# Bottle-top dispenser, 10 to 100 mL

## Who needs it
Laboratory staff who dose acids, alkalis and solvents many times a day. Pouring into measuring cylinders is slow, inexact and splashes. They want a hand-driven pump that stays on the reagent bottle and gives a preset dose, supplied with a 2 L bottle.

## Goals
- Doses from 10 to 100 mL in steps of 1 mL, set without tools; a pull on the pump mustn't shift the setting.
- Error of 0.5 mL at most at 15 to 40 °C; the laboratory can recalibrate it.
- 100 mL of water out in 3 s with no more than 50 N of hand force.
- The spout can be aimed in any direction while the bottle stays closed.
- No drips between doses, even with ethanol. The spout can be closed.
- With the spout removed for cleaning, a stroke mustn't squirt liquid.

## Must fit
- GL45 bottles to DIN 168: thread 45 × 4 mm, neck bore 30 mm, 24 mm free below the rim.
- Bottles 200 to 300 mm deep.
- Receiving vessels up to 140 mm wide and 220 mm high, standing beside the 2 L bottle.
- Fume cupboard: 700 mm high at most on the 2 L bottle, pump raised.

## Environment
- Strong acids, strong alkalis and common solvents. Hydrofluoric acid is excluded.
- Autoclaved assembled, 20 minutes at 121 °C. Stored down to -20 °C.

## Business
- 8,000 a year.
- Unit cost aim: €90 without the bottle, tooling excluded.
- Processes and suppliers are open.

# The design

## From the dose to the stroke

The brief gives three load cases: 33 cm³/s of flow (100 mL in 3 s), 50 N of hand force, which I take for the pull as well, and 121 °C with everything assembled. I design the wetted path for 0.5 bar.

1. **Bore 31.9 mm, stroke 125 mm.** 799 mm² × 125 mm = 99.9 mL. On the 2 L bottle the pump stands 505 mm high when down and 630 mm when raised. A 25 mm bore would need a 204 mm stroke. That adds 79 mm to the housing and 79 mm to the lift, giving about 788 mm, over the limit. A 40 mm bore needs only 80 mm, but at my estimate of 0.39 bar for water in 3 s the pressure alone takes 49 N. Here it takes 31 N, or about 39 N with friction.

2. **The end stop loads plastic, not glass.** The housing slides outside a PP guard tube, 40 mm across, that screws onto the valve block. A stop ring welded on the guard ends the upstroke. The glass cylinder inside carries only pressure and lip friction. The housing's foot runs on the guard and its ribs on the ring, each with 0.15 mm of play a side.

3. **A toothed volume stop.** One tooth is 1.25 mm, and 1.25 × 799 mm² = 1.0 mL. A spindle of 2.5 mm pitch would need 45 turns from 10 to 100 mL. A friction clamp with one face at a coefficient of 0.2 needs 250 N of clamping to hold 50 N. Twelve teeth carry 50 / (12 × 0.63 × 1.7) = 3.9 MPa in shear. Their loaded flanks are undercut 8°, so a pull draws them together. The slider moves 1.6 mm sideways to unlock. A sprung runner makes it click at both ends and holds it where it is let go.

## A piston that seals after the autoclave

4. **PFA lip, rubber behind it.** An O-ring in the liquid would be simplest, but FKM doesn't bear ketones. A ground glass plunger needs matched pairs and can seize on crystals. So a PFA skirt, 0.5 mm thick and 0.1 mm over the bore, wipes the glass. A 2.5 mm FKM cord in a 2.2 mm gap on the dry side keeps pressing it out when heat has given it a set.

5. **Glass core, threaded top.** The piston core is 22 × 2 mm glass tube, which stays straight at 121 °C. It snaps into an M27 × 1 screw that shifts the lower end of the stroke: 0.8 mL a turn.

## Valves for one direction and one mishap

6. **Alumina balls on alumina seats.** The 6 mm balls touch a cone of 30° half angle on a 5.2 mm circle. The intake ball closes by its 0.44 g, so it costs only 2 mbar of suction.

7. **The outlet needs a spring.** A full cylinder stands 133 mm above the outlet valve, 13 mbar with water. The spring (0.059 N/mm, compressed 2.5 mm) gives 0.15 N on 21 mm², or 70 mbar. Tantalum would cost less, but strong alkalis attack it, so the spring is platinum-iridium, which resists nearly everything. It has 11 working coils of 0.3 mm wire, 4.9 mm across their middle. With a shear modulus of about 75 GPa, 75,000 × 0.3⁴ / (8 × 4.9³ × 11) = 0.059 N/mm. The thin wire keeps it to 0.3 g a pump, which still works against the €90 aim.

8. **A second ball at the spring's other end.** The spout's coupling holds it open. With the coupling off, it moves 2 mm to an outer seat, and pressure holds it there.

## Aiming, reaching and not dripping

9. **The whole valve block swivels in the GL45 nut.** A rotary joint in the outlet would be one more wetted seal. A 1 mm PTFE washer seals on the rim; a PTFE slip ring under the nut's shoulder lets the block turn alone.

10. **Reach 164.5 mm.** The opened spout cap hangs down to about 86 mm from the axis. A 140 mm vessel beside it needs its centre at 156 mm or more. The nozzle ends 256 mm above the bench.

11. **Nozzle bore 3.0 mm at most.** Air can't rise past a liquid column in a bore under 1.84 capillary lengths, which is 3.1 mm for ethanol. The 4.4 mm tube alone is too wide.

12. **Telescopic intake tube.** It reaches from 177 to about 330 mm below the rim. A tube cut to length would tie the pump to one bottle. Air returns through a vent screw and a 3 mm hole in the washer.

13. **Fluoropolymer where liquid runs.** Block, valves, coupling, nozzle and lip are PFA; tubes are FEP. Housing, casing, guard and arm are PP, which serves the cost aim. The spout cap would be cheaper in PP too, but drops touch it and some reagents attack PP, so it is PFA.

## Making 8,000 a year

- **PP shells, casings, arm, guard, nut, holder, screws, stop ring, slider, cover and cap holder:** injection moulded. Most walls are near 2 mm; the nut's skirt is about 4 mm. Slides form the hooks; inside threads lie on unscrewing cores. The guard's bore narrows to its waist, so that two drafted cores can meet there.
- **Stop segment and detent runner:** moulded in PP with 30% glass, for stiff teeth and springs.
- **PFA pieces:** moulded, with no gate on a seal. The block's ports are then drilled and tapped, and the lip's skirt is turned.
- **Cylinder:** glass tube, flared, annealed, ground outside and honed. An error of 0.08 mm on the bore would be 0.5% of every dose.
- **Piston core:** cut glass tube with ground grooves.
- **Bottle:** blown in a mould and annealed.
- **Seats:** one design for both valves, pressed, fired and ground.
- **Spring:** coiled. **Tubes:** cut from extrusion; the discharge tube is bent hot. **Washer and slip ring:** cut from skived sheet.
- **Bought:** three 6 mm alumina balls and a 26 × 2.5 O-ring.

## From valve block to bottle

1. Put slip ring and nut over the block, screw on the guard, press in the cylinder and weld on the stop ring.
2. Snap the casings together round the block; fit vent screw and washer.
3. Build the two valve cartridges and screw them in.
4. Put the segment through the front shell, lay on the runner and weld on the slider. Close both shells round the guard, with the segment below the ring.
5. Push on the coupling, slide the arm down, and fit tube, nozzle, cap holder and cap.
6. Join lip, O-ring, core, calibration screw and holder; insert the piston and screw the holder down.
7. Calibrate by weighing at 27.5 °C, with a test hose on the intake valve, then snap in the cover.
8. Fit the intake tubes and screw the pump onto the bottle.

## Check against the brief

- **10 to 100 mL in 1 mL steps, locked:** steps met; 1.0 mL a tooth. A 50 N pull bends the teeth with 50 / 12 × 0.4 × 6 / (1.7 × 0.63²) = 15 MPa, about half of PP's yield stress; the lock has to be tested with repeated pulls.
- **0.5 mL error at 15 to 40 °C:** not shown yet. About 308 mm of PP sets the stroke: 308 × 0.00012 × 0.8 = 0.03 mL/K, or 0.6 mL at 40 °C after a calibration at 20 °C. With some 0.1 mL for leaning on the housing, the error reaches 0.5 mL at about 13 K from the calibration temperature. Beyond that the user recalibrates. The first calibration is therefore done at 27.5 °C, mid-range: 12.5 × 0.03 + 0.1 = 0.48 mL at either end. That is tight: the 0.1 is a guess, and the errors of bore and tooth pitch have yet to be added. It has to be tested at 15 and 40 °C; if it fails, guard and shells need a plastic that grows less, such as PP with 30% glass.
- **50 N, 100 mL in 3 s:** about 39 N estimated; to be tested.
- **Aiming in any direction:** met; the block turns 360°.
- **No drips:** the bore is under the ethanol limit; to be tested. A cap closes the spout.
- **No squirt with the spout off:** to be tested. Only 0.5 mm of spring compression is left there, about 0.03 N. A 50 N push on the shut valve can make 50 N / 799 mm² = 0.63 bar, so the wetted path has to be worked out for that instead of 0.5 bar.
- **GL45:** met; the nut's skirt ends 21 mm below the rim, within the 24 mm, and the widest piece in the 30 mm bore is a 16 mm collar.
- **Bottles 200 to 300 mm deep:** met; 177 to 330 mm.
- **Vessels 140 × 220 mm:** met; 9 mm clear of the hanging cap, 36 mm under the nozzle.
- **700 mm height:** met; 630 mm.
- **Reagents:** met for acids and solvents by the choice of materials; the liquid touches only glass, alumina, fluoropolymers and platinum-iridium. Strong alkalis slowly etch glass, so the loss on the honed bore has to be worked out for the strongest one. The PFA cap costs more than a PP one and is softer and more slippery. Its taper rises 0.37 mm in 10.6 mm, or 0.035, so it should hold itself even at a friction coefficient of 0.1; its grip on the tube and its clip have to be tested.
- **Autoclave:** to be tested. The block's bead is 0.6 mm tight on the glass; PFA grows 0.45 mm there, leaving 0.15 mm.
- **Storage at -20 °C:** to be tested. The guard shrinks by 170 × 0.00012 × 40 = 0.8 mm, and the stop ring starts 1.2 mm clear of the glass.
- **€90:** not costed; that needs quotes before release. The shared seat, PP for dry pieces and cut glass tube serve it; the platinum-iridium spring and the PFA cap work against it.

Other trade-offs: priming liquid leaves through the spout, since nothing returns it to the bottle. A part-empty bottle must be held down during the lift, which takes about 22 N. It could rise and fall over, so the instructions have to tell the user to hold the bottle with the free hand at every lift. Both points stay open until the buyer says whether priming into a vessel and a hand on the bottle will do. If not, the pump needs a return valve and the bottle a weighted foot.

design.py (build123d, millimetres) builds the pieces and their assembly, and ends with product, the parts list, where each made piece names the folder of its shop programs. Its other words: bodies: what moves as one, the first standing still; joins: how the copies of a body hold; joints: a tree, each at 0 in the pose drawn; after: joints that move first; holds_by: the pair that keeps a setting, or hand, or load; stops: copies that meet at the end of a range; followers: pushed along until they touch; springs: their two ends; order: each copy with the way it comes from, and how far; show: about six seconds of the product at work; comes_out: pulls right out; bends: pressed aside as the other moves; limbs: a latch, tab or flap that bends as part of its piece; yearly: how many are made in a year; spec: the ratings, loads, sizes and flows of such a product; tolerances: datums, sizes and fits that matter, by piece. Part 1 of 2:

FILE: design.py
"""Bottle-top dispenser, 10 to 100 mL, on a 2 L laboratory bottle."""
import math
from functools import cache

from build123d import *


# Bottle. Profiles are (r, z), or (r, z, radius) at a rounded corner
RIM, BOTTLE_R, BOTTLE_WALL = 260, 68, 4
GL45, GL45_PITCH, NECK_BORE = 45, 4, 30  # DIN 168
PUSH_UP, HEEL = 7, 20
BOTTLE_OUTSIDE = [(0, PUSH_UP), (12, PUSH_UP, 40), (44, 0, 20), (BOTTLE_R, 0, HEEL), (BOTTLE_R, 165, 28), (61.5, 173.5, 2),
                  (61, 177, 2), (58, 178.5, 2), (GL45 / 2, 225.5, 14), (GL45 / 2, 231, 1), (24.5, 233.5, 2), (GL45 / 2, 236),
                  (GL45 / 2, RIM - 2), (20.5, RIM)]
BOTTLE_INSIDE = [(0, PUSH_UP + BOTTLE_WALL), (12.5, PUSH_UP + BOTTLE_WALL, 44), (44.5, BOTTLE_WALL, 16),
                 (BOTTLE_R - BOTTLE_WALL, BOTTLE_WALL, HEEL - BOTTLE_WALL), (BOTTLE_R - BOTTLE_WALL, 163.7, 24), (18.5, 224, 18),
                 (18, 248, 8), (NECK_BORE / 2, 255, 5), (NECK_BORE / 2, RIM)]
MARKS = [9 + 1000 * ml / (math.pi * (BOTTLE_R - BOTTLE_WALL) ** 2) for ml in range(600, 2000, 200)]
MARK_W, MARK_DEPTH, BOTTLE_TURN = 1, 0.5, 5

# Nut, block and casing; z is measured from the bottle's rim
NUT_R, NUT_SKIRT, NUT_THREAD, NUT_FLUTES = 27.2, 21, 14, 24
WASHER_T, FLANGE_D, FLANGE_TOP = 1, 41.8, 3.5  # the flange passes the crests of the nut's thread, 42.3
SLIP_T, SLIP_BORE = 0.5, 39.8
FLOOR, SOCKET_TOP, GUARD_Z, GUARD_THREAD = 36, 45, 38, 39
PORT_Z, PORT_D, PORT_DEPTH, VENT_D, FINE = 28, 12, 9, 10, 1  # M12 x 1 and M10 x 1
RUN_OUT = 1.5 * FINE  # spare thread beyond a piece that is screwed home
BLOCK_R, RISER_D, RISER_TOP, PASSAGE_D, BOSS_R = 19.5, 7.6, 11, 5, 8.2
CASING_TOP, CASING_WALL, SHELF_Z, SHELF_T = 51, 2.2, 7.5, 3
MOUNT_X, MOUNT_W, ARM_LOW, ARM_TOP = 34.5, 28.6, 8.5, 46
RAIL_NECK, RAIL_HEAD, RAIL_X = 10.3, 11.7, 36.9
LUGS, LUG_H, ARM_LIFT = (11.2, 25.2, 39.2), 4.5, 5  # lifted clear of the lugs, the arm pulls off with coupling, tube and cap
LUG_FACE = [(RAIL_X - 0.4, LUGS[0]), (RAIL_X - 0.1, ARM_TOP - 1.2)]  # of the arm's lips
VENT_X, VENT_END, VENT_LENGTH, VENT_HEAD = -22, -12.5, 10, 13.6
WASHER_BORE, AIR_D, AIR_AT = PORT_D + 0.4, 3, 12
HOOK_AT, HOOK_T, HOOK_LENGTH, HOOK_BARB, BARB, LATCH_PLAY = 20.4, 1.5, 7, 0.6, 0.5, 0.15
EAVE_Z, EAVE_HOOK, KEY_Y = 47.1, 2.6, 4  # the casing's upper hooks, and the ribs that keep the guard from unscrewing

# Valves
BALL_D, BALL_LIFT, SAFETY_LIFT = 6, 2.5, 2
SEAT_D, SEAT_T, SEAT_BORE, SEAT_MOUTH, SEAT_ANGLE = 8.8, 3, 4.5, 6.8, 30
SEAT_SOCKET, PILOT_D = SEAT_D - 0.2, 10.6  # each seat is pressed into its valve, whose end seals on the port's floor
SPRING_D, WIRE, SPRING_FREE, SPRING_FITTED, SPRING_COILS = 5.2, 0.3, 15.5, 13, 11  # opens at 0.07 bar
HEX, COLLAR_D, NIPPLE_D, NIPPLE_END, INTAKE_NIPPLE = 13, 16, 11, 51.5, 8
TIGHT, TUBE_BARB = 0.25, 0.07  # interference on the diameter of seals and hoses, and the coupling's barb that bites beyond it
CREST, SHANK_TIGHT = 1.1, 0.44  # a barb's crest over the hose's bore, and the interference behind it in the intake tube
SEAT_SLOPE = math.tan(math.radians(SEAT_ANGLE))
SEAT_CONE = SEAT_T - (SEAT_MOUTH - SEAT_BORE) / 2 / SEAT_SLOPE
BALL_TO_APEX = BALL_D / 2 / math.sin(math.radians(SEAT_ANGLE))
BALL_PROUD = BALL_TO_APEX - SEAT_MOUTH / 2 / SEAT_SLOPE
BALL_TO_SPRING = math.sqrt(BALL_D ** 2 - (SPRING_D - 2 * WIRE) ** 2) / 2
INTAKE_Z, VALVE_X, SEAT_Z = WASHER_T + PORT_DEPTH, BLOCK_R - PORT_DEPTH, 2.5
INTAKE_BALL_Z, BALL_X = SEAT_Z + SEAT_T + BALL_PROUD, VALVE_X + BALL_PROUD
SPRING_X = BALL_X + BALL_TO_SPRING
SAFETY_X = SPRING_X + SPRING_FITTED + BALL_TO_SPRING
BAR_Z = INTAKE_BALL_Z + BALL_D / 2 + BALL_LIFT

INNER_D, INNER_BORE, INNER_LENGTH, INNER_TOP = 7.6, 6.4, 164, -7  # 8.15 across where it lies over a barb
OUTER_D, OUTER_BORE, OUTER_LENGTH, OUTER_END = 10, 8.4, 170, 20
SEAL_HEAD, SEAL_SPIGOT, INLET_D, INLET_Z = 6, 10, 4, 1

# Arm and spout
REACH, BEND_R, TUBE_D, TUBE_BORE, TUBE_X, TIP_Z = 164.5, 16, 6, 4.4, 76, -1
NOZZLE_BORE, NOZZLE_R, NOZZLE_LENGTH, NOZZLE_SPIGOT = 3, 2.5, 3, 7  # a bore under 3.1 holds a column of ethanol
BEND_X, BEND_Z = REACH - BEND_R, PORT_Z - BEND_R
ARM_X, ARM_WALL, NOTCH_X, NOSE_LOW, NOSE_SWEEP = MOUNT_X + 0.1, 1.8, 75, 23.2, 86
ARM_ROWS = [(ARM_X, 13.9, ARM_TOP, 1, 2.5), (58, 13.5, 44, 1, 2.5), (82, 11.9, 41, 1.2, 2.5), (115, 8.3, 37, 2.5, 3),
            (BEND_X, 4.9, 33, 4.5, 3.8)]  # x, half width, top, lean, corner radius
ARM_EDGE = [(ARM_X, ARM_LOW), (NOTCH_X, ARM_LOW), (86.5, 26), (BEND_X, NOSE_LOW)]
ARM_SHUT_OFF = [(BEND_X, PORT_Z - 3.5), (BEND_X, PORT_Z + 7), (BEND_X - 6, PORT_Z + 7)]  # the hollow ends on a slant of 30 degrees
FORK_X, YOKE_X, FORK_T, FORK_SLIT, NECK_D, CLIP_X, CLIP_D = 54.5, 59.5, 2.5, 7, 10.4, 81, 9
COUPLING_X, COUPLING_END, COUPLING_R, COUPLING_TIGHT = 44, 87, 7.4, 0.15
BEAD_X, BEAD_W = NIPPLE_END - 2.2, 0.6  # the coupling's bead stays on the nipple through all the arm's play
PIVOT_X, PIVOT_Z, PIVOT_D, EYE_R, EYE_W = 80.5, 14, 2.4, 2.5, 3
CAP_R, CAP_Z, CAP_END, STRAP_T, STRAP_W = 8.2, 5, -11, 1.6, 2.4
CAP_TIGHT = 0.06  # a self-holding taper: the cap goes on as far as the tube's size lets it

# Cylinder and piston: 799 mm2 x 125 mm = 99.9 mL
BORE, STROKE, GLASS_D, GLASS_LENGTH = 31.9, 125, 35.5, 178
SOCKET_D, SOCKET_BEAD = GLASS_D - 0.1, GLASS_D - 0.6  # the bead seals, and is still tight at 121 C, where the PFA has grown 0.45
GLASS_OUTSIDE = [(GLASS_D / 2, 0), (GLASS_D / 2, GLASS_LENGTH - 3), (GLASS_D / 2 + 0.9, GLASS_LENGTH)]  # flared mouth
GUARD_D, GUARD_BORE, GUARD_FOOT, GUARD_WAIST, DRAFT = 40, 36, 21.5, 115, math.tan(math.radians(0.5))
GUARD_LUGS, GUARD_LUG_H = 16, 1.5  # the casing's ribs find one, at whatever angle the thread comes tight
GUARD_TOP = FLOOR + GLASS_LENGTH + 1.2  # the stop ring stays off the glass at -20 C, where the guard is 0.8 shorter
RING_D, RING_H, GUIDE_X, GUIDE_PLAY = 47.3, 24, 10, 0.15  # ring and guard guide the housing over 45 or more
CORE_D, CORE_WALL, CORE_LENGTH, GROOVE_Z, CUP_DEPTH, LIP_FLOOR = 22, 2, 193, 11, 15, 3
GROOVE = [(CORE_D / 2, GROOVE_Z - 1.4), (CORE_D / 2 - BARB, GROOVE_Z - 0.9), (CORE_D / 2 - BARB, GROOVE_Z + 0.9), (CORE_D / 2, GROOVE_Z + 1.7)]
CUP_FILLET = 0.5
CORE_CHAMFER = [(CORE_D / 2 - CUP_FILLET, 0), (CORE_D / 2, CUP_FILLET)]  # clears that fillet
LIP_TIGHT, LIP_T, LIP_Z, LIP_LAND, LIP_TOP, LIP_RING, LIP_CORD = 0.1, 0.5, 2.8, 0.7, 4.2, 26, 2.5

# Housing; z is measured from its foot, and the slot faces -y
HOUSING_Z, HOUSING_TURN = 55, -27
OVAL_X, OVAL_Y, SHELL_WALL, SHELL_FLOOR, SHELL_H, COLLAR_R = 26, 28, 2.2, 3, 173, 28.5
TOP_THREAD, TOP_PITCH, TOP_LIP, TOP_LENGTH, TOP_BORE = 54, 2.5, 2.5, 12, 46
FOOT_HOOK, LEDGE_R, LEDGE_HOOK_AT, CLAW_W = 15, 17.2, 17.5, 10
HOLDER_R, HOLDER_H, HOLDER_FLUTES = 30.2, 17, 40
ADJUST_D, ADJUST_THREAD, SCREW_THREAD = 27, (-1, 10.5), (-7.8, 2.5)  # M27 x 1: 0.8 mL a turn
COVER_R, COVER_T, COVER_HOLE, TAB_T, TAB_LENGTH, TAB_ANGLE, NOTCH_W, NOTCH_DEPTH = 20, 2, 24, 1, 6.4, 30, 5, 2
COVER_FLAT = COVER_R - 0.6  # room for the gate's vestige
BRAKE_R, BRAKE_RIBS = ADJUST_D / 2 + 0.3, 6  # ribs rub in this bore and keep the calibration set
SLOT_W, SLIDER_Z, SLIDER_W, SLIDER_H, SLIDER_FACE, SLIDER_BACK_R, TICK_DEPTH = 4, 13, 22, 19, 36, 27, 0.3
TOOTH_PITCH, TOOTH_DEPTH, TRACK_Y, UNLOCK = 1.25, 0.8, 23.9, 1.6  # 1 mL a tooth
OVERRUN = 0.25  # of the track below 100 mL, so that there too the teeth carry the stop
RACK_H = 15  # the segment's rack meets the ends of the track before the runner's leaves reach those of the slot
SEGMENT_H, STEM_T, STEM_H, STEM_END = 16, SLOT_W - UNLOCK, 7, 33.6
RUNNER_H, RUNNER_Y, RUNNER_T, FINGER_Z, FINGER_T, FINGER_ROOT = 14.4, OVAL_Y + 0.1, 1.6, 3.7, 1.3, 6.2
CAM_X, CAM_H, CLICK, PRELOAD = -6, 7.2, 0.7, 0.25
LEAF_T, LEAF_W, LEAF_END, PIP_R = 1, 1.2, -3.2, 0.5  # each pip is sprung 0.25 against the housing
HEEL_X, HEEL_R, WEB_H = 7.1, 1.1, 4  # the runner stands on its two pips and a heel, held down at its web
STEM_STEP, STEM_LESS = RUNNER_Y + RUNNER_T + 0.2, 0.4  # the slider is welded on up to this step, clear of the fingers
NECK_Z, NECK_TOP = SHELL_H + TOP_LIP, SHELL_H + TOP_LENGTH
LEDGE_Z, HOLDER_THREAD = NECK_Z - SHELL_FLOOR, (TOP_LIP + 0.5, TOP_LENGTH + 1.5)
RING_Z = HOUSING_Z + SLIDER_Z + SEGMENT_H / 2 + STROKE
CORE_TOP = FLOOR + LIP_FLOOR + CORE_LENGTH

SUBTRACT, INTERSECT = Mode.SUBTRACT, Mode.INTERSECT
UP = (Align.CENTER, Align.CENTER, Align.MIN)


def outline(plane, *points):
    """A closed outline on a plane; a third number rounds that corner."""
    with BuildSketch(plane) as sketch:
        Polygon(*[p[:2] for p in points], align=None)
        for p in points:
            if len(p) == 3:
                fillet(sketch.vertices().sort_by_distance((*p[:2], 0))[0], p[2])
    return sketch.sketch


def turned(*points, mode=Mode.ADD):
    return revolve(outline(Plane.XZ, *points), Axis.Z, mode=mode)


def both_sides(points):
    return [*points, *[(-u, *rest) for u, *rest in reversed(points)]]


def front(y):
    """The upright plane that lies y before the housing's axis."""
    return Plane.XZ.offset(y)


def tooth(x, z, way):
    """The loaded flank, the track's upper and the segment's lower, is undercut 8 degrees: a pull on the stop draws the teeth together."""
    loaded = [(0, 0.19), (TOOTH_DEPTH - 0.15, 0.28), (TOOTH_DEPTH, 0.15)]  # the tip's lead-in takes up the overrun
    free = [(0, 0.44), (TOOTH_DEPTH - 0.2, 0.23), (TOOTH_DEPTH, 0.05)]
    lower, upper = (free, loaded) if way > 0 else (loaded, free)
    return [(x + way * u, z - v) for u, v in lower] + [(x + way * u, z + v) for u, v in reversed(upper)]


def pair(plane, *points):
    """An outline and its mirror image."""
    return [face for side in (1, -1) for face in outline(plane, *[(side * u, v) for u, v in points]).faces()]


def hose_barb(bore, tight, root, end):
    """The outside of a spigot, from its root to its end."""
    shank, way = (bore + tight) / 2, math.copysign(1, end - root)
    return [(shank, root), (shank, end - way * 2.3), (CREST * bore / 2, end - way * 2), (bore / 2 - 0.1, end)]


def hooks(plane, inner=HOOK_AT):
    """Two snap hooks that reach across a seam."""
    outer = inner + HOOK_T
    return pair(plane, (inner, -1), (outer, -1), (outer, HOOK_LENGTH), (outer + HOOK_BARB, HOOK_LENGTH), (outer + HOOK_BARB, HOOK_LENGTH + 0.8),
                (outer - 0.3, HOOK_LENGTH + 2.4), (inner, HOOK_LENGTH + 2.4))


def catches(plane, inner=HOOK_AT):
    """The pockets that take those hooks."""
    outer, ledge = inner + HOOK_T + 0.05, HOOK_LENGTH - LATCH_PLAY
    return outline(plane, *both_sides([(outer, -1), (outer, ledge), (outer + HOOK_BARB, ledge), (outer + HOOK_BARB, ledge + 2.8)]))


def keyhole(x, d, way, slit, z=PORT_Z):
    """A clip's eye round the coupling, with a mouth that opens up (1) or down (-1) and a slit behind it."""
    mouth = d / 2 - HOOK_BARB
    with BuildSketch(Plane.YZ.offset(x).shift_origin((x, 0, z))) as sketch:
        Circle(d / 2 + 0.05)
        Polygon(*both_sides([(1.8, -way * slit), (2, 0), (mouth, 0), (mouth, way * 2.6), (mouth + 1, way * 5), (mouth + 1, way * 7)]), align=None)
    return sketch.sketch


def ball_guides(start, end):
    """Four ribs that guide a ball and leave it free to find its seat; the liquid passes between them."""
    with BuildPart() as ribs:
        with BuildSketch(Plane.XY.offset(end)), PolarLocations(BALL_D / 2 + 1.2, 4, 45):
            Rectangle(1.8, 1.3)
        extrude(amount=start - end, taper=0.6)
    return ribs.part


def make_bottle():
    with BuildPart() as bottle:
        turned(*BOTTLE_OUTSIDE, *reversed(BOTTLE_INSIDE))
        with Locations(*[(0, -BOTTLE_R, z) for z in MARKS]):  # 600 to 1800 mL
            Box(BOTTLE_R, 2 * MARK_DEPTH, MARK_W, mode=SUBTRACT)
    return bottle.part


def make_bottle_nut():
    shoulder = FLANGE_TOP + SLIP_T
    with BuildPart() as nut:  # GL45 cap
        turned((GL45 / 2 + 0.4, -NUT_SKIRT), (NUT_R - 1.5, -NUT_SKIRT), (NUT_R, 2 - NUT_SKIRT), (NUT_R - 0.25, -0.3), (24.4, -0.3),
               (24.2, shoulder + 2.5, 1), (20, shoulder + 2.5), (20, shoulder), (21.4, shoulder, 0.2), (21.5, 0.5), (GL45 / 2, -1),
               (GL45 / 2, -NUT_THREAD))
        with Locations((0, 0, -NUT_SKIRT)), PolarLocations(NUT_R + 1.2, NUT_FLUTES, 180 / NUT_FLUTES):
            Cone(2, 2.3, NUT_SKIRT, align=UP, mode=SUBTRACT)
    return nut.part


def make_slip_ring():
    with BuildPart() as ring:  # the block swivels on it without taking the nut along
        Cylinder(FLANGE_D / 2, SLIP_T, align=UP)
        Hole(SLIP_BORE / 2)
    return ring.part


def make_block_washer():
    with BuildPart() as washer:
        with BuildSketch():
            Circle(FLANGE_D / 2)
            Circle(WASHER_BORE / 2, mode=SUBTRACT)
            with Locations((0, AIR_AT)):
                Circle(AIR_D / 2, mode=SUBTRACT)  # air to the bottle
        extrude(amount=WASHER_T)
    return washer.part


def block_body():
    """The valve block without its ports."""
    roof, port = FLOOR - 2.4, INTAKE_Z + SEAT_T
    with BuildPart() as block:
        turned((17, WASHER_T), (FLANGE_D / 2, WASHER_T), (FLANGE_D / 2, FLANGE_TOP), (BLOCK_R + 0.35, FLANGE_TOP), (BLOCK_R, GUARD_Z - RUN_OUT),
               (GUARD_THREAD / 2, SOCKET_TOP), (GLASS_D / 2 + 0.2, SOCKET_TOP), (SOCKET_D / 2 + 0.04, FLOOR + 7.4), (SOCKET_BEAD / 2, FLOOR + 6.6),
               (SOCKET_BEAD / 2, FLOOR + 6.3), (SOCKET_D / 2 + 0.04, FLOOR + 5.8), (SOCKET_D / 2, FLOOR), (0, FLOOR),
               (0, WASHER_T), (BOSS_R - 0.35, WASHER_T), (BOSS_R, roof, 0.8), (16.6, roof, 0.8))
        for side, inner, r in ((1, 0, PORT_D / 2 + 1.8), (-1, -VENT_END, VENT_D / 2 + 1.8)):  # bosses of the two side ports
            extrude(outline(Plane.YZ.offset(side * 17.3), *both_sides([(r - 0.2, PORT_Z - r, r - 0.5), (r, roof + 1)])), 17.3 - inner, dir=(-side, 0, 0))
        extrude(outline(Plane.XZ, (VENT_END, roof), (VENT_END - 0.3, PORT_Z - 8), (VENT_END + 1, PORT_Z - 8)), 8, both=True, mode=SUBTRACT)
        turned((0, WASHER_T), (RISER_D / 2 + 0.15, WASHER_T), (RISER_D / 2, port), (RISER_D / 2, port + 1.5), (RISER_TOP / 2 - 0.2, port + 3.5),
               (RISER_TOP / 2, FLOOR), (0, FLOOR), mode=SUBTRACT)
    return block.part


def make_valve_block():
    with BuildPart() as block:
        add(block_body())
        for d, depth in ((PORT_D, PORT_DEPTH + RUN_OUT), (PORT_D - FINE, PORT_DEPTH + SEAT_T)):
            with Locations((0, 0, WASHER_T)):
                Cylinder(d / 2, depth, align=UP, mode=SUBTRACT)
        for d, start, end in ((PASSAGE_D, 0, VALVE_X), (PORT_D - FINE, VALVE_X - SEAT_T, VALVE_X), (PORT_D, VALVE_X - RUN_OUT, NUT_R),
                              (VENT_D, -NUT_R, VENT_END + 1)):
            with Locations(Plane.YZ.offset(start) * Pos(0, PORT_Z)):
                Cylinder(d / 2, end - start, align=UP, mode=SUBTRACT)
    return block.part


CASING_SEAM = Plane.XY.rotated((0, 0, 90))


@cache
def casing():
    inside = NUT_R - CASING_WALL
    with BuildPart() as whole:
        turned((HOOK_AT - 1, EAVE_Z), (inside + 0.5, EAVE_Z - 0.6), (inside + 0.5, EAVE_Z + 2), (HOOK_AT - 1, EAVE_Z + 2))  # pads for the upper hooks
        between = both_sides([(HOOK_AT - 0.5, -NUT_R), (HOOK_AT, 0), (HOOK_AT - 0.5, NUT_R)])
        extrude(outline(CASING_SEAM, *between), CASING_TOP, dir=(0, 0, 1), mode=SUBTRACT)
        turned((inside + 0.1, 0.3), (NUT_R, 0.3), (NUT_R, CASING_TOP - 0.6, 2), (GUARD_D / 2 + 0.3, CASING_TOP), (GUARD_D / 2 + 0.3, CASING_TOP - 2.2),
               (inside, CASING_TOP - 2.8, 0.8), (inside, SHELF_Z + SHELF_T + 0.6, 0.6), (20, SHELF_Z + SHELF_T), (20, SHELF_Z), (inside - 0.1, SHELF_Z))
    return whole.part


def make_front_casing():
    middle, high = (ARM_LOW + ARM_TOP) / 2, ARM_TOP - ARM_LOW
    with BuildPart() as half:
        with BuildSketch(Plane.YZ.offset(MOUNT_X)), Locations((0, middle)):
            RectangleRounded(MOUNT_W, high, 2.5)
        extrude(amount=-14, taper=-1)
        Cylinder(NUT_R - 1, CASING_TOP, align=UP, mode=SUBTRACT)
        add(casing())
        split(bisect_by=Plane.YZ)
        with BuildSketch(Plane.YZ.offset(MOUNT_X - CASING_WALL)), Locations((0, middle + 0.4)):
            RectangleRounded(MOUNT_W - 2 * CASING_WALL, high - 2 * CASING_WALL - 0.8, 1)
        extrude(amount=-11.5, taper=-1, mode=SUBTRACT)
        for side in (1, -1):  # rails and lugs for the arm
            rail = [(MOUNT_X, 8.3), (RAIL_X + 2, 8.4), (RAIL_X + 2, RAIL_NECK), (MOUNT_X, RAIL_NECK)]
            extrude(outline(Plane.XY.offset(LUGS[0]), *[(x, side * y) for x, y in rail]), LUGS[-1] + LUG_H - LUGS[0], dir=(0, 0, 1))
            with Locations(*[(RAIL_X + 1, side * (RAIL_HEAD - 1), z) for z in LUGS]):
                Box(2, 2, LUG_H, align=UP)
        with Locations(Plane.YZ.offset(MOUNT_X) * Pos(0, PORT_Z)):
            Cylinder(PORT_D / 2 + 0.3, 8, mode=SUBTRACT)
        for z, height in ((SHELF_Z, SHELF_T), (EAVE_Z, EAVE_HOOK)):
            extrude(hooks(CASING_SEAM.offset(z)), height, dir=(0, 0, 1))
        between = [(0, SHELF_Z + SHELF_T), (0, EAVE_Z), (-10, EAVE_Z + 0.15), (-10, SHELF_Z + SHELF_T - 0.15)]
        extrude(outline(Plane.XZ, *between), NUT_R, both=True, mode=SUBTRACT)  # draft on the hooks
    return half.part


def make_rear_casing():
    vent = Axis((0, 0, PORT_Z), (1, 0, 0))
    with BuildPart() as half:
        revolve(outline(Plane.XZ, (-28, PORT_Z), (-28, PORT_Z + 9.3), (-BLOCK_R - 0.1, PORT_Z + 9), (-BLOCK_R - 0.1, PORT_Z)), vent)
        Cylinder(NUT_R - 1, CASING_TOP, align=UP, mode=INTERSECT)
        add(casing())
        split(bisect_by=Plane.YZ, keep=Keep.BOTTOM)
        revolve(outline(Plane.XZ, (-28, PORT_Z), (-28, PORT_Z + 7.4), (VENT_X, PORT_Z + 7.2), (VENT_X, PORT_Z + VENT_D / 2 + 0.2),
                        (-18, PORT_Z + VENT_D / 2 + 0.2), (-18, PORT_Z)), vent, mode=SUBTRACT)
        extrude(catches(CASING_SEAM.offset(SHELF_Z)), EAVE_Z + EAVE_HOOK + LATCH_PLAY - SHELF_Z, dir=(0, 0, 1), mode=SUBTRACT)
        key = [(KEY_Y - 0.6, GUARD_FOOT), (KEY_Y + 0.6, GUARD_FOOT), (KEY_Y + 0.7, NUT_R - 2), (KEY_Y - 0.7, NUT_R - 2)]
        extrude(pair(CASING_SEAM.offset(PORT_Z + 7.3), *key), CASING_TOP - PORT_Z - 9, dir=(0, 0, 1))  # astride a lug of the guard
    return half.part


def make_vent_screw():
    with BuildPart() as screw:
        turned((2.8, -VENT_LENGTH), (VENT_D / 2 - 0.5, -VENT_LENGTH), (VENT_D / 2, 0.5 - VENT_LENGTH), (VENT_D / 2, 0), (VENT_HEAD / 2, 0),
               (VENT_HEAD / 2 - 0.1, 3.6, 0.8), (1, 3.6), (1, 0.5), (2.6, -0.5))
        with Locations((0, 0, 3.6)):  # coin slot
            Box(VENT_HEAD + 1, 2.2, 3.4, mode=SUBTRACT)
    return screw.part


def make_valve_seat():
    with BuildPart() as seat:
        turned((SEAT_BORE / 2, 0), (SEAT_D / 2 - 0.2, 0), (SEAT_D / 2, 0.2), (SEAT_D / 2, SEAT_T - 0.2), (SEAT_D / 2 - 0.2, SEAT_T),
               (SEAT_MOUTH / 2, SEAT_T), (SEAT_BORE / 2, SEAT_CONE))
    return seat.part


def make_valve_ball():
    with BuildPart() as ball:
        Sphere(BALL_D / 2)
    return ball.part


def make_valve_spring():
    with BuildPart() as spring:
        turned((SPRING_D / 2 - WIRE, 0), (SPRING_D / 2, 0), (SPRING_D / 2, SPRING_FITTED), (SPRING_D / 2 - WIRE, SPRING_FITTED))
    return spring.part


def make_intake_valve():
    """A cartridge: seat and cage are pressed into its cup, with the ball between them."""
    end, top = INNER_TOP - INTAKE_NIPPLE, INTAKE_Z + SEAT_T
    with BuildPart() as valve:
        with BuildSketch(Plane.XY.offset(-2)):
            RegularPolygon(HEX / 2, 6, major_radius=False)
        extrude(amount=INNER_TOP + 2, taper=1)
        turned((0, top), (PILOT_D / 2 - 0.1, top), (PILOT_D / 2, INTAKE_Z), (PORT_D / 2, INTAKE_Z - 0.7), (PORT_D / 2, -0.5), (COLLAR_D / 2, -0.5),
               (COLLAR_D / 2, -2), *hose_barb(INNER_BORE, SHANK_TIGHT, -2, end), (0, end))
        turned((0, top), (SEAT_SOCKET / 2 + 0.07, top), (SEAT_SOCKET / 2, SEAT_Z + SEAT_T), (SEAT_SOCKET / 2, SEAT_Z), (3.8, SEAT_Z), (3.7, INNER_TOP + 3.5),
               (2.3, INNER_TOP + 2), (2.2, end), (0, end), mode=SUBTRACT)
    return valve.part


def make_ball_cage():
    """Four legs stand on the seat and guide the intake ball; their cross stops it."""
    bar = BAR_Z - SEAT_Z - SEAT_T
    with BuildPart() as cage:
        with PolarLocations(0, 2, angular_range=180):
            Box(SEAT_D + 1, 1.3, bar + 1.7, align=UP)
        turned((BALL_D / 2 + 0.35, 0), (SEAT_SOCKET / 2 - 0.1, 0), (SEAT_D / 2, 1), (SEAT_D / 2 + 0.07, bar + 1.7), (0, bar + 1.7), (0, bar),
               (BALL_D / 2 + 0.25, bar, 1), mode=INTERSECT)
    return cage.part


VALVE_COLLAR, COLLAR_END, THROAT_R = MOUNT_X + 0.3, MOUNT_X + 2.5, 2.3
OUTER_APEX = SAFETY_X + SAFETY_LIFT + BALL_TO_APEX
THROAT_X = OUTER_APEX - THROAT_R / SEAT_SLOPE


def make_discharge_valve():
    """A cartridge: the seat shuts in both balls and the spring. Its z is the distance from the pump's axis."""
    end = VALVE_X - SEAT_T
    with BuildPart() as valve:
        with BuildSketch(Plane.XY.offset(COLLAR_END)):  # stands out past the rails, for the wrench
            RegularPolygon(HEX / 2, 6, major_radius=False)
        extrude(amount=COUPLING_X - 0.5 - COLLAR_END, taper=1)
        turned((0, end), (PILOT_D / 2 - 0.1, end), (PILOT_D / 2, VALVE_X), (PORT_D / 2, VALVE_X + 0.7), (PORT_D / 2, BLOCK_R + 1),
               (PORT_D / 2 + 0.15, VALVE_COLLAR), (COLLAR_D / 2, VALVE_COLLAR), (COLLAR_D / 2, COLLAR_END), (NIPPLE_D / 2, COLLAR_END),
               (NIPPLE_D / 2, NIPPLE_END - 1), (NIPPLE_D / 2 - 0.3, NIPPLE_END), (0, NIPPLE_END))
        turned((0, end), (SEAT_SOCKET / 2, end), (SEAT_SOCKET / 2, VALVE_X), (4, VALVE_X), (3.85, OUTER_APEX - 3.85 / SEAT_SLOPE),
               (THROAT_R, THROAT_X), (THROAT_R, THROAT_X + 0.8), (3.4, THROAT_X + 2), (3.55, NIPPLE_END - 7),
               (4.3, NIPPLE_END - 4.5), (4.4, NIPPLE_END), (0, NIPPLE_END), mode=SUBTRACT)  # the nipple's thin end seals in the coupling
        add(ball_guides(VALVE_X + 0.5, OUTER_APEX - 3.2 / SEAT_SLOPE))
    return valve.part


def make_coupling():
    """Its z is the distance from the pump's axis."""
    shoulder, socket, bead, grip = FORK_X - 0.4, NIPPLE_D / 2 + 0.05, (NIPPLE_D - COUPLING_TIGHT) / 2, (TUBE_D - TIGHT) / 2
    with BuildPart() as coupling:
        turned((socket + 0.2, COUPLING_X), (COUPLING_R, COUPLING_X), (COUPLING_R - 0.15, shoulder), (NECK_D / 2, shoulder), (NECK_D / 2, YOKE_X + FORK_T + 1),
               (NECK_D / 2 - 0.25, CLIP_X - 0.2), (CLIP_D / 2, CLIP_X - 0.2), (CLIP_D / 2 - 0.1, COUPLING_END), (grip + 0.4, COUPLING_END),
               (grip + 0.2, TUBE_X + 6.5), (grip, TUBE_X + 6), (grip - TUBE_BARB, TUBE_X + 4.2), (grip, TUBE_X + 4), (grip, TUBE_X), (2.65, TUBE_X),
               (2.35, NIPPLE_END), (socket, NIPPLE_END), (socket, BEAD_X + 0.5), (bead, BEAD_X), (bead, BEAD_X - BEAD_W), (socket, BEAD_X - BEAD_W - 0.6))
        for x in (YOKE_X - 2.1, YOKE_X + FORK_T + 0.1):  # a collar on each side of the arm's yoke
            turned((NECK_D / 2 - 1, x), (COUPLING_R - 0.2, x), (COUPLING_R - 0.2, x + 2), (NECK_D / 2 - 1, x + 2))
        with BuildSketch(Plane.XY.offset(SAFETY_X + BALL_D / 2)):  # the nose that holds the safety ball open
            Rectangle(2.6, 1.1)
        with BuildSketch(Plane.XY.offset(NIPPLE_END + 1.5)):
            Rectangle(6.8, 1.5)
        loft()
    return coupling.part


def make_discharge_tube():
    with BuildPart() as tube:
        with BuildLine(Plane.XZ) as path:
            FilletPolyline((TUBE_X, PORT_Z), (REACH, PORT_Z), (REACH, TIP_Z), radius=BEND_R)
        with BuildSketch(Plane.YZ.offset(TUBE_X)), Locations((0, PORT_Z)):
            Circle(TUBE_D / 2)
            Circle(TUBE_BORE / 2, mode=SUBTRACT)
        sweep(path=path.line)
    return tube.part


def make_nozzle():
    with BuildPart() as nozzle:
        turned((NOZZLE_BORE / 2, -NOZZLE_LENGTH), (NOZZLE_BORE / 2 + 0.6, -NOZZLE_LENGTH), (NOZZLE_R, -0.6), (NOZZLE_R, 0),
               *hose_barb(TUBE_BORE, 0.06, 0, NOZZLE_SPIGOT), (NOZZLE_BORE / 2, NOZZLE_SPIGOT), (NOZZLE_BORE / 2 - 0.05, 0))
    return nozzle.part


def arm_section(row, wall=0, low=5):
    x, half, top, lean, corner = row
    spread = (top - wall - low) * math.tan(math.radians(lean))
    return outline(Plane.YZ.offset(x), *both_sides([(half - wall + spread, low), (half - wall, top - wall, corner - wall)]))


@cache
def arm_body(wall=0):
    return Solid.make_loft([arm_section(row, wall, 5 - wall).wire() for row in ARM_ROWS])


def arm_hollow(wall):
    with BuildPart() as hollow:
        add(arm_body(wall))
        extrude(outline(Plane.XZ, *ARM_SHUT_OFF), TUBE_D, both=True, mode=SUBTRACT)
    return hollow.part


def nose_groove(x, low):
    return outline(Plane.YZ.offset(x), *both_sides([(TUBE_D / 2 + 0.02, low, 2.2), (TUBE_D / 2 + 0.6, PORT_Z + 7)]))


def fork_eyes():
    """The coupling lies in the upper eye when the arm is locked, and in the lower when it is lifted."""
    r, x = NECK_D / 2 + 0.05, FORK_X - 0.5
    with BuildPart() as eyes:
        extrude(outline(Plane.YZ.offset(x), *both_sides([(r, PORT_Z - NECK_D / 2, 5), (r, PORT_Z + FORK_SLIT, 1.5)])), FORK_T + 1, dir=(1, 0, 0))
        extrude(keyhole(x, NECK_D, -1, ARM_LIFT, PORT_Z - ARM_LIFT), FORK_T + 1, dir=(1, 0, 0))
    return eyes.part


def make_arm():
    bend = Axis((BEND_X, 0, BEND_Z), (0, 1, 0))
    with BuildSketch(Plane.XZ) as lips:  # behind the casing's lugs
        Polygon((ARM_X, LUGS[0]), *LUG_FACE, (ARM_X, LUG_FACE[1][1]), align=None)
        with Locations(*[(ARM_X, z + LUG_H) for z in LUGS[:-1]]):
            Rectangle(10, LUGS[1] - LUGS[0] - LUG_H, align=(Align.CENTER, Align.MIN), mode=SUBTRACT)
    with BuildPart() as arm:
        add(arm_body())
        add(arm_hollow(ARM_WALL), mode=SUBTRACT)
        for side in (1, -1):
            extrude(Pos(0, side * (RAIL_NECK + 0.2)) * lips.sketch, 2.4, dir=(0, side, 0))
        extrude(outline(Plane.XZ, *ARM_EDGE, (BEND_X, 0), (ARM_X, 0)), 20, both=True, mode=SUBTRACT)
        for x, width in ((YOKE_X, 24.8), (FORK_X, NECK_D + 3.8)):  # the yoke pushes and pulls the coupling, the fork clicks on it
            with BuildSketch(Plane.XY.offset(PORT_Z - ARM_LIFT - 5)), Locations((x + FORK_T / 2, 0)):
                Rectangle(FORK_T - 0.4, width)
            extrude(amount=24.8, taper=-0.5)
        slot = both_sides([(NECK_D / 2 + 0.4, PORT_Z - ARM_LIFT - 6), (NECK_D / 2 + 0.15, PORT_Z + NECK_D / 2 + 0.05, 5)])
        extrude(outline(Plane.YZ.offset(YOKE_X - 1), *slot), FORK_T + 2, dir=(1, 0, 0), mode=SUBTRACT)
        add(fork_eyes(), mode=SUBTRACT)
        revolve(arm_section(ARM_ROWS[-1], low=NOSE_LOW), bend, NOSE_SWEEP)
        revolve(nose_groove(BEND_X, PORT_Z - TUBE_D / 2 - 0.05), bend, 90, mode=SUBTRACT)
        extrude(nose_groove(BEND_X, PORT_Z - TUBE_D / 2 - 0.05), 4, dir=(-1, 0, 0), mode=SUBTRACT)
    return arm.part


CLIP_LOW, CLIP_KNEE, CLIP_TAIL = ARM_LOW + 0.2, 21, 62


def make_cap_holder():
    top = PORT_Z + 5
    with BuildPart() as holder:
        extrude(outline(Plane.XZ, (CLIP_TAIL, CLIP_LOW + 0.2), (NOTCH_X, CLIP_LOW), (CLIP_X + 2, CLIP_KNEE), (CLIP_X + 2, top), (CLIP_X, top),
                        (CLIP_X, CLIP_KNEE + 0.6), (NOTCH_X - 1, CLIP_LOW + 2), (CLIP_TAIL, CLIP_LOW + 1.8)), 13, both=True)
        plan = [(CLIP_TAIL - 1, 11), (NOTCH_X, 11.2), (CLIP_X + 3, 9.9)]
        extrude(outline(Plane.XY, *[(x, -y) for x, y in plan], *reversed(plan)), top, mode=INTERSECT)
        extrude(keyhole(NOTCH_X, CLIP_D, 1, 7), 10, dir=(1, 0, 0), mode=SUBTRACT)
        with Locations(*[(CLIP_X, side * (CLIP_D / 2 + 3), PORT_Z - 7) for side in (1, -1)]):  # slits that let the clip spring
            Box(8, 1.2, 15, align=UP, mode=SUBTRACT)
        low, high, end = PIVOT_Z - EYE_R, PIVOT_Z + EYE_R, PIVOT_X + EYE_R
        extrude(outline(Plane.XZ, (NOTCH_X + 1, low), (end, low + 0.1, 2.2), (end, high - 0.1, 2.2), (PIVOT_X - 1.2, high)), EYE_W / 2 + 1.8, both=True)
        with Locations(Plane.XZ * Pos(PIVOT_X, PIVOT_Z)):  # two cheeks carry the tether's pivot across a window
            Box(14, 2 * EYE_R + 0.6, EYE_W + 0.4, mode=SUBTRACT)
            Cylinder(PIVOT_D / 2, EYE_W + 1)
    return holder.part


def make_spout_cap():
    grip, mouth = (TUBE_D - CAP_TIGHT) / 2, PIVOT_D / 2 - 0.3
    with BuildPart() as cap:
        with BuildSketch(Plane.YZ.offset(PIVOT_X + EYE_R - 0.6)), Locations((0, PIVOT_Z)):  # tether
            SlotOverall(STRAP_W, STRAP_T)
        with BuildSketch(Plane.YZ.offset(REACH - 7.5)), Locations((0, CAP_Z)):
            SlotOverall(STRAP_W, STRAP_T)
        loft()
        with BuildSketch(Plane.XZ.shift_origin((PIVOT_X, 0, PIVOT_Z))):  # the eye clips on the pivot, so the cap swings down out of the jet
            Circle(EYE_R)
            Circle(PIVOT_D / 2 + 0.1, mode=SUBTRACT)
            Polygon(*both_sides([(mouth, 0), (mouth, 1.3), (mouth + 0.7, EYE_R)]), align=None, mode=SUBTRACT)
        extrude(amount=EYE_W / 2, both=True)
        thimble = [(0, CAP_END), (3.7, CAP_END, 1.2), (4.8, CAP_Z - 1.1), (CAP_R, CAP_Z - 1.1, 0.9), (CAP_R, CAP_Z + 1.1, 0.9), (grip + 0.95, CAP_Z + 1.1),
                   (grip + 0.45, TIP_Z + 3), (grip + 0.07, TIP_Z + 2), (grip - 0.3, CAP_END + 1.4), (0, CAP_END + 1.4)]
        revolve(outline(Plane.XZ, *[(REACH + r, *rest) for r, *rest in thimble]), Axis((REACH, 0, 0), (0, 0, 1)))
    return cap.part


def make_inner_tube():
    with BuildPart() as tube:
        Cylinder(INNER_D / 2, INNER_LENGTH, align=UP)
        Hole(INNER_BORE / 2)
    return tube.part


def make_outer_tube():
    with BuildPart() as tube:
        Cylinder(OUTER_D / 2, OUTER_LENGTH, align=UP)
        Hole(OUTER_BORE / 2)
        with Locations(Plane.XZ * Pos(0, INLET_Z)):  # inlet notches
            Cylinder(INLET_D / 2, OUTER_D + 2, mode=SUBTRACT)
    return tube.part


def make_tube_seal():
    band = (OUTER_BORE + TIGHT) / 2
    with BuildPart() as seal:
        turned((2.2, -SEAL_HEAD), (band - 0.5, -SEAL_HEAD), (band - 0.3, -2.6), (band, -1.8), (band, -0.8), (band - 0.2, 0),
               *hose_barb(INNER_BORE, SHANK_TIGHT, 0, SEAL_SPIGOT), (2.35, SEAL_SPIGOT))
    return seal.part


def make_cylinder():
    with BuildPart() as cylinder:
        turned(*GLASS_OUTSIDE, *[(r - (GLASS_D - BORE) / 2, z) for r, z in reversed(GLASS_OUTSIDE)])
    return cylinder.part


def make_cylinder_guard():
    bore = [(GUARD_BORE / 2 + DRAFT * abs(z - GUARD_WAIST), z) for z in (GUARD_TOP, GUARD_WAIST, SOCKET_TOP)]
    with BuildPart() as guard:
        turned((GUARD_THREAD / 2, GUARD_Z), (GUARD_FOOT - 0.1, GUARD_Z), (GUARD_FOOT, SOCKET_TOP + 1.2), (GUARD_D / 2, SOCKET_TOP + 1.8), (GUARD_D / 2, GUARD_TOP),
               *bore, (GUARD_THREAD / 2, SOCKET_TOP))
        with BuildSketch(Plane.XY.offset(SOCKET_TOP)), PolarLocations(GUARD_FOOT, GUARD_LUGS):  # for wrench and casing
            Rectangle(2 * GUARD_LUG_H, 1.6)
        extrude(amount=GUARD_Z - SOCKET_TOP, taper=1)
    return guard.part


def make_stop_ring():
    """Welded down on the guard's end. Its underside ends the stroke, and its rim guides the housing."""
    seat = GUARD_TOP - RING_Z
    with BuildPart() as ring:
        turned((GUARD_D / 2 + 0.15, 0), (RING_D / 2 - 0.25, 0), (RING_D / 2, RING_H, 0.5), (RING_D / 2 - 2.2, RING_H),
               (RING_D / 2 - 2.5, seat + 2.3, 1), (17.2, seat + 2.3), (17.2, seat), (GUARD_D / 2, seat), (GUARD_D / 2, seat - 3))
    return ring.part


def make_piston_core():
    end = [(CORE_D / 2 - CORE_WALL, 0), *CORE_CHAMFER, *GROOVE]
    with BuildPart() as core:
        turned(*end, *[(r, CORE_LENGTH - z) for r, z in reversed(end)])
    return core.part


def cup(r, catch, *corner):
    """The bore that takes an end of the core. Its bead bears on the groove's 45 degree flank and draws the core home, without end play."""
    (edge, z), bead = GROOVE[0], CORE_D / 2 - catch
    return [(r - 0.1, 0, *corner), (r, z + edge - r), (bead, z + edge - bead), (bead + 0.05, GROOVE_Z + 0.7),
            (CORE_D / 2 + 0.1, GROOVE_Z + 1.7), (CORE_D / 2 + 0.3, CUP_DEPTH)]


LIP_R, SKIRT_R = (BORE + LIP_TIGHT) / 2, BORE / 2 - 0.25
LIP_OUTSIDE = [(SKIRT_R, -LIP_FLOOR), (SKIRT_R, LIP_Z - 1.2), (LIP_R, LIP_Z - LIP_LAND / 2), (LIP_R, LIP_Z + LIP_LAND / 2), (SKIRT_R, LIP_TOP)]


def make_sealing_lip():
    """Pressed on the core. An O-ring on the dry side keeps the thin skirt on the glass, whatever set the autoclave gives it."""
    inside, hub, shelf = SKIRT_R - LIP_T, LIP_RING / 2, LIP_Z - LIP_CORD / 2
    nose = PORT_Z + PASSAGE_D / 2 - FLOOR - LIP_FLOOR
    with BuildPart() as lip:
        turned((0, nose), (4, nose, 1), (RISER_TOP / 2 - 0.6, -LIP_FLOOR, 0.6),  # the nose drives the air out of the riser
               *LIP_OUTSIDE, (inside, LIP_TOP), (inside - 0.05, -1, 0.4), (inside - 1.05, -1, 0.4), (inside - 1.1, shelf), (hub, shelf, 0.6),
               (hub - 0.15, CUP_DEPTH), *reversed(cup(CORE_D / 2 - 0.08, 0.3, CUP_FILLET)), (3, 0), (2, nose + 2.2, 1), (0, nose + 2.2))
    return lip.part


def make_lip_ring():
    with BuildPart() as ring:
        Torus((LIP_RING + LIP_CORD) / 2, LIP_CORD / 2)
    return ring.part


def make_calibration_screw():
    low, top = SCREW_THREAD
    with BuildPart() as screw:
        turned((0, top), (ADJUST_D / 2 - 0.5, top), (ADJUST_D / 2, top - 0.5), (ADJUST_D / 2, low), (ADJUST_D / 2 + 0.1, -CUP_DEPTH),
               *[(r, -z) for r, z in reversed(cup(CORE_D / 2 + 0.2, 0.4))], (0, 0))
        with Locations((0, 0, -CUP_DEPTH)), PolarLocations(BRAKE_R + TIGHT / 2 - 0.8, BRAKE_RIBS, 180 / BRAKE_RIBS):
            Cone(0.85, 0.78, CUP_DEPTH + low - 0.4, align=UP)
        with Locations((0, 0, top)):  # blade for the wrench
            Box(16, 2.6, 3, align=UP)
    return screw.part


def make_piston_holder():
    ledge, (low, high) = HOLDER_H - COVER_T, ADJUST_THREAD
    with BuildPart() as holder:
        turned((TOP_THREAD / 2 + 0.2, 0), (HOLDER_R, 0), (HOLDER_R - 0.7, HOLDER_H, 2.5), (COVER_R, HOLDER_H),
               (COVER_R, ledge - 1), (COVER_R - 3.7, ledge - 1), (COVER_R - 4.7, ledge),  # room for a blade under the cover's rim
               (COVER_HOLE / 2 + 0.1, ledge), (COVER_HOLE / 2, high), (ADJUST_D / 2, high), (ADJUST_D / 2, low), (BRAKE_R - 0.03, low - 1),
               (BRAKE_R + 0.03, low - 6.2), (BRAKE_R + 0.3, low - 7), (ADJUST_D / 2 + 1.9, low - 7), (ADJUST_D / 2 + 2.2, ledge - 3),
               (COVER_R + 1.7, ledge - 3), (COVER_R + 2.5, HOLDER_H - 2.4),
               (TOP_THREAD / 2 - 1.4, HOLDER_H - 2.4), (TOP_THREAD / 2, HOLDER_THREAD[1]), (TOP_THREAD / 2, HOLDER_THREAD[0]), (TOP_THREAD / 2 + 0.15, TOP_LIP))
        with Locations((0, 0, 1.5)), PolarLocations(HOLDER_R + 0.5, HOLDER_FLUTES, 180 / HOLDER_FLUTES):
            Cone(1.05, 1.8, HOLDER_H, align=UP, mode=SUBTRACT)
    return holder.part


def make_adjustment_cover():
    tab, catch = COVER_HOLE / 2 - 0.1, ADJUST_THREAD[1] - HOLDER_H + COVER_T + 0.1
    with BuildPart() as cover:
        Cylinder(COVER_R - 0.15, COVER_T, align=UP)
        split(bisect_by=front(COVER_FLAT), keep=Keep.BOTTOM)
        for middle in (0, 180):  # two springy tabs, which catch at 45 degrees
            hook = outline(Plane.XZ.rotated((0, 0, middle - TAB_ANGLE / 2)), (tab - TAB_T - 0.1, 0), (tab, 0), (tab, catch), (tab + 0.45, catch - 0.45),
                           (tab + 0.45, catch - 0.8), (tab - 0.1, -TAB_LENGTH), (tab - TAB_T + 0.1, -TAB_LENGTH))
            revolve(hook, Axis.Z, TAB_ANGLE)
        with Locations((0, COVER_R, 0)):  # notch to lever it out, undercut for the blade
            Box(NOTCH_W, 2 * NOTCH_DEPTH, 2 * COVER_T, mode=SUBTRACT)
            Box(NOTCH_W, 4 * NOTCH_DEPTH, COVER_T, mode=SUBTRACT)
    return cover.part


@cache
def housing_body(wall=0):
    """The oval grip, which blends into a round collar; the piston holder grips the lip above it."""
    blend, collar, step = SHELL_H - 12, SHELL_H - 5, SHELL_H - wall
    with BuildPart() as body:
        with BuildSketch(Plane.XY.offset(SHELL_FLOOR if wall else 0)):
            Ellipse(OVAL_X - wall, OVAL_Y - wall)
        extrude(amount=blend - (SHELL_FLOOR if wall else 0))
        if not wall:
            fillet(body.edges().sort_by(Axis.Z)[0], 2.8)
        with BuildSketch(Plane.XY.offset(blend)):
            Ellipse(OVAL_X - wall, OVAL_Y - wall)
        with BuildSketch(Plane.XY.offset(collar)):
            Circle(COLLAR_R - wall)
        loft()
        turned((0, collar), (COLLAR_R - wall, collar), (COLLAR_R - wall, step), (TOP_THREAD / 2 - wall, SHELL_H),
               (TOP_THREAD / 2 - wall, NECK_Z), (0, NECK_Z))
    return body.part


@cache
def housing():
    with BuildPart() as whole:
        add(housing_body())
        add(housing_body(SHELL_WALL), mode=SUBTRACT)
        turned((GUARD_D / 2, SHELL_FLOOR), (OVAL_X - 0.1, SHELL_FLOOR), (OVAL_X - 0.1, SHELL_FLOOR + 0.7))
        Cylinder(GUARD_D / 2 + GUIDE_PLAY, FOOT_HOOK, align=UP, mode=SUBTRACT)
        turned((LEDGE_R, LEDGE_Z), (OVAL_X, LEDGE_Z - 0.8), (OVAL_X, NECK_Z), (LEDGE_R, NECK_Z))  # carries the upper hooks
        with BuildSketch(Plane.XY.offset(SHELL_FLOOR)):  # four ribs that run on the stop ring
            with GridLocations(2 * GUIDE_X, 0, 2, 1):
                Rectangle(1.4, 2 * OVAL_Y - 6)
            Circle(RING_D / 2 + GUIDE_PLAY, mode=SUBTRACT)
        extrude(amount=LEDGE_Z - SHELL_FLOOR)
    return whole.part


LAP_X, LAP_Z, LAP_LENGTH = OVAL_X - SHELL_WALL, 6, 152
TRACK_Z, TRACK_TOP = SLIDER_Z - SEGMENT_H / 2 - 2, SLIDER_Z + SEGMENT_H / 2 + STROKE + 12


def claw(inner, play=0):
    """Ties the rear half of the neck down to the rear shell"""
    post, low = TOP_BORE / 2 + 1.2 + play, LEDGE_Z
    return outline(Plane.YZ, (inner, NECK_Z), (post, NECK_Z), (post, low + 1.4), (post + 1, low + 1.4), (post + 1, low - 4 * play), (inner, low - 4 * play))

def root_cores():
    """Core out the roots of the tall hooks from below"""
    core = Solid.extrude_taper(outline(Plane.XY, (21.5, -9), (22.8, -9), (23.8, -3), (21.5, -3)).face(), (0, 0, FOOT_HOOK), 0.5)
    return [core, core.mirror(Plane.YZ)]


def make_front_shell():
    steps = round(STROKE / TOOTH_PITCH)
    with BuildPart() as ticks:  # 100 down to 10 mL
        for k in range(steps - 9):
            long = 6 if k % 10 == 0 else 4.5 if k % 5 == 0 else 3
            with Locations((-SLIDER_W / 2 - 2.5 - long / 2, -OVAL_Y + 5, SLIDER_Z + k * TOOTH_PITCH)):
                Box(long, 12, 0.45)
        add(housing_body(TICK_DEPTH), mode=SUBTRACT)
    with BuildPart() as shell:
        add(housing())
        split(bisect_by=Plane.XZ)
        turned((TOP_BORE / 2, NECK_Z), (TOP_THREAD / 2, NECK_Z), (TOP_THREAD / 2, NECK_TOP - 0.6), (TOP_THREAD / 2 - 0.6, NECK_TOP),
               (TOP_BORE / 2 + 0.15, NECK_TOP))  # threaded neck
        extrude(claw(TOP_BORE / 2 - 0.6), CLAW_W / 2, both=True)
        edge = -SLOT_W / 2 - TOOTH_DEPTH - 0.05
        teeth = [p for k in range(-6, steps + 7) for p in tooth(edge, SLIDER_Z + k * TOOTH_PITCH, 1)]
        track = [(edge - 1.4, TRACK_Z), (edge, TRACK_Z), *teeth, (edge, TRACK_TOP), (edge - 1.4, TRACK_TOP)]
        extrude(outline(front(TRACK_Y), *track), 2.6, dir=(0, -1, 0))
        with Locations((SLOT_W / 2 + 1, -TRACK_Y - 1.3, TRACK_Z)):
            Box(1.4, 2.6, TRACK_TOP - TRACK_Z, align=UP)
        low, high = SLIDER_Z - RACK_H / 2 - OVERRUN, SLIDER_Z + RACK_H / 2 + STROKE
        with Locations((0, -OVAL_Y, low)):
            Box(SLOT_W, 8, high - low, align=UP, mode=SUBTRACT)
        for z, height in ((TRACK_Z, low - TRACK_Z), (high, 1.4)):  # the track's ends stop the segment
            with Locations((0, -TRACK_Y - 1.3, z)):
                Box(SLOT_W + 2, 2.6, height, align=UP)
        add(ticks.part, mode=SUBTRACT)
        with Locations((0, 0, LAP_Z - 0.2)):  # rebate for the rear shell's lap
            Box(2 * LAP_X + 2.2, 2.8, LAP_LENGTH + 0.4, align=UP, mode=SUBTRACT)
        root = [(HOOK_AT, -1), (HOOK_AT + HOOK_T, -1), (HOOK_AT + HOOK_T, -1.4), (LAP_X + 0.5, -1.4), (22.5, -11), (HOOK_AT - 0.2, -14.5)]
        extrude(pair(Plane.XY.offset(SHELL_FLOOR), *root), FOOT_HOOK - SHELL_FLOOR, dir=(0, 0, 1))  # ties the tall hooks into the wall
        add(root_cores(), mode=SUBTRACT)
        with Locations(*[(side * (HOOK_AT + HOOK_T + 0.5), 0, 0) for side in (1, -1)]):
            Box(1, 2.8, FOOT_HOOK, align=UP, mode=SUBTRACT)
        extrude(hooks(Plane.XY), FOOT_HOOK, dir=(0, 0, 1))
        extrude(hooks(Plane.XY.offset(LEDGE_Z), LEDGE_HOOK_AT), SHELL_FLOOR, dir=(0, 0, 1))
    return shell.part


def make_rear_shell():
    with BuildPart() as shell:
        add(housing())
        split(bisect_by=Plane.XZ, keep=Keep.BOTTOM)
        with Locations(*[(side * (LAP_X + 0.5), 0, LAP_Z) for side in (1, -1)]):  # lap
            Box(1, 2.4, LAP_LENGTH, align=UP)
        ledge = [(LAP_X + 0.2, 2.6), (HOOK_AT + HOOK_T, 5), (HOOK_AT + HOOK_T, HOOK_LENGTH + 2), (LAP_X, HOOK_LENGTH + 2)]
        extrude(pair(Plane.XY.offset(SHELL_FLOOR), *ledge), FOOT_HOOK - SHELL_FLOOR, dir=(0, 0, 1))  # the tall hooks catch on it
        extrude(claw(0, 0.2), CLAW_W / 2 + 0.2, both=True, mode=SUBTRACT)
        extrude(catches(Plane.XY), FOOT_HOOK + 0.3, dir=(0, 0, 1), mode=SUBTRACT)
        extrude(catches(Plane.XY.offset(LEDGE_Z - 1), LEDGE_HOOK_AT), SHELL_FLOOR + 2, dir=(0, 0, 1), mode=SUBTRACT)
    return shell.part


def stem(y, less=0):
    with BuildSketch(front(y)) as section, Locations((-UNLOCK / 2, 0)):
        Rectangle(STEM_T - less, STEM_H - less)
    return section.sketch


def make_stop_segment():
    back, edge, end = TRACK_Y, -SLOT_W / 2, RACK_H / 2
    with BuildPart() as segment:
        with BuildSketch(front(back)), Locations((-UNLOCK / 2, 0)):
            Rectangle(12, SEGMENT_H)
        extrude(amount=-5, taper=1)
        with Locations((-UNLOCK / 2, 2.6, 0)):
            Cylinder(GUARD_D / 2 + 3, 2 * SEGMENT_H, mode=SUBTRACT)
        teeth = [p for k in range(12) for p in tooth(edge, (k - 5.5) * TOOTH_PITCH, -1)]
        extrude(outline(front(back), (edge, -end), *teeth, (edge, end), (edge + STEM_T, end), (edge + STEM_T, -end)), 1.7, dir=(0, -1, 0))
        loft([stem(back), stem(STEM_STEP, 0.16)])
        extrude(stem(STEM_STEP, STEM_LESS), STEM_END - STEM_STEP, dir=(0, -1, 0))
    return segment.part
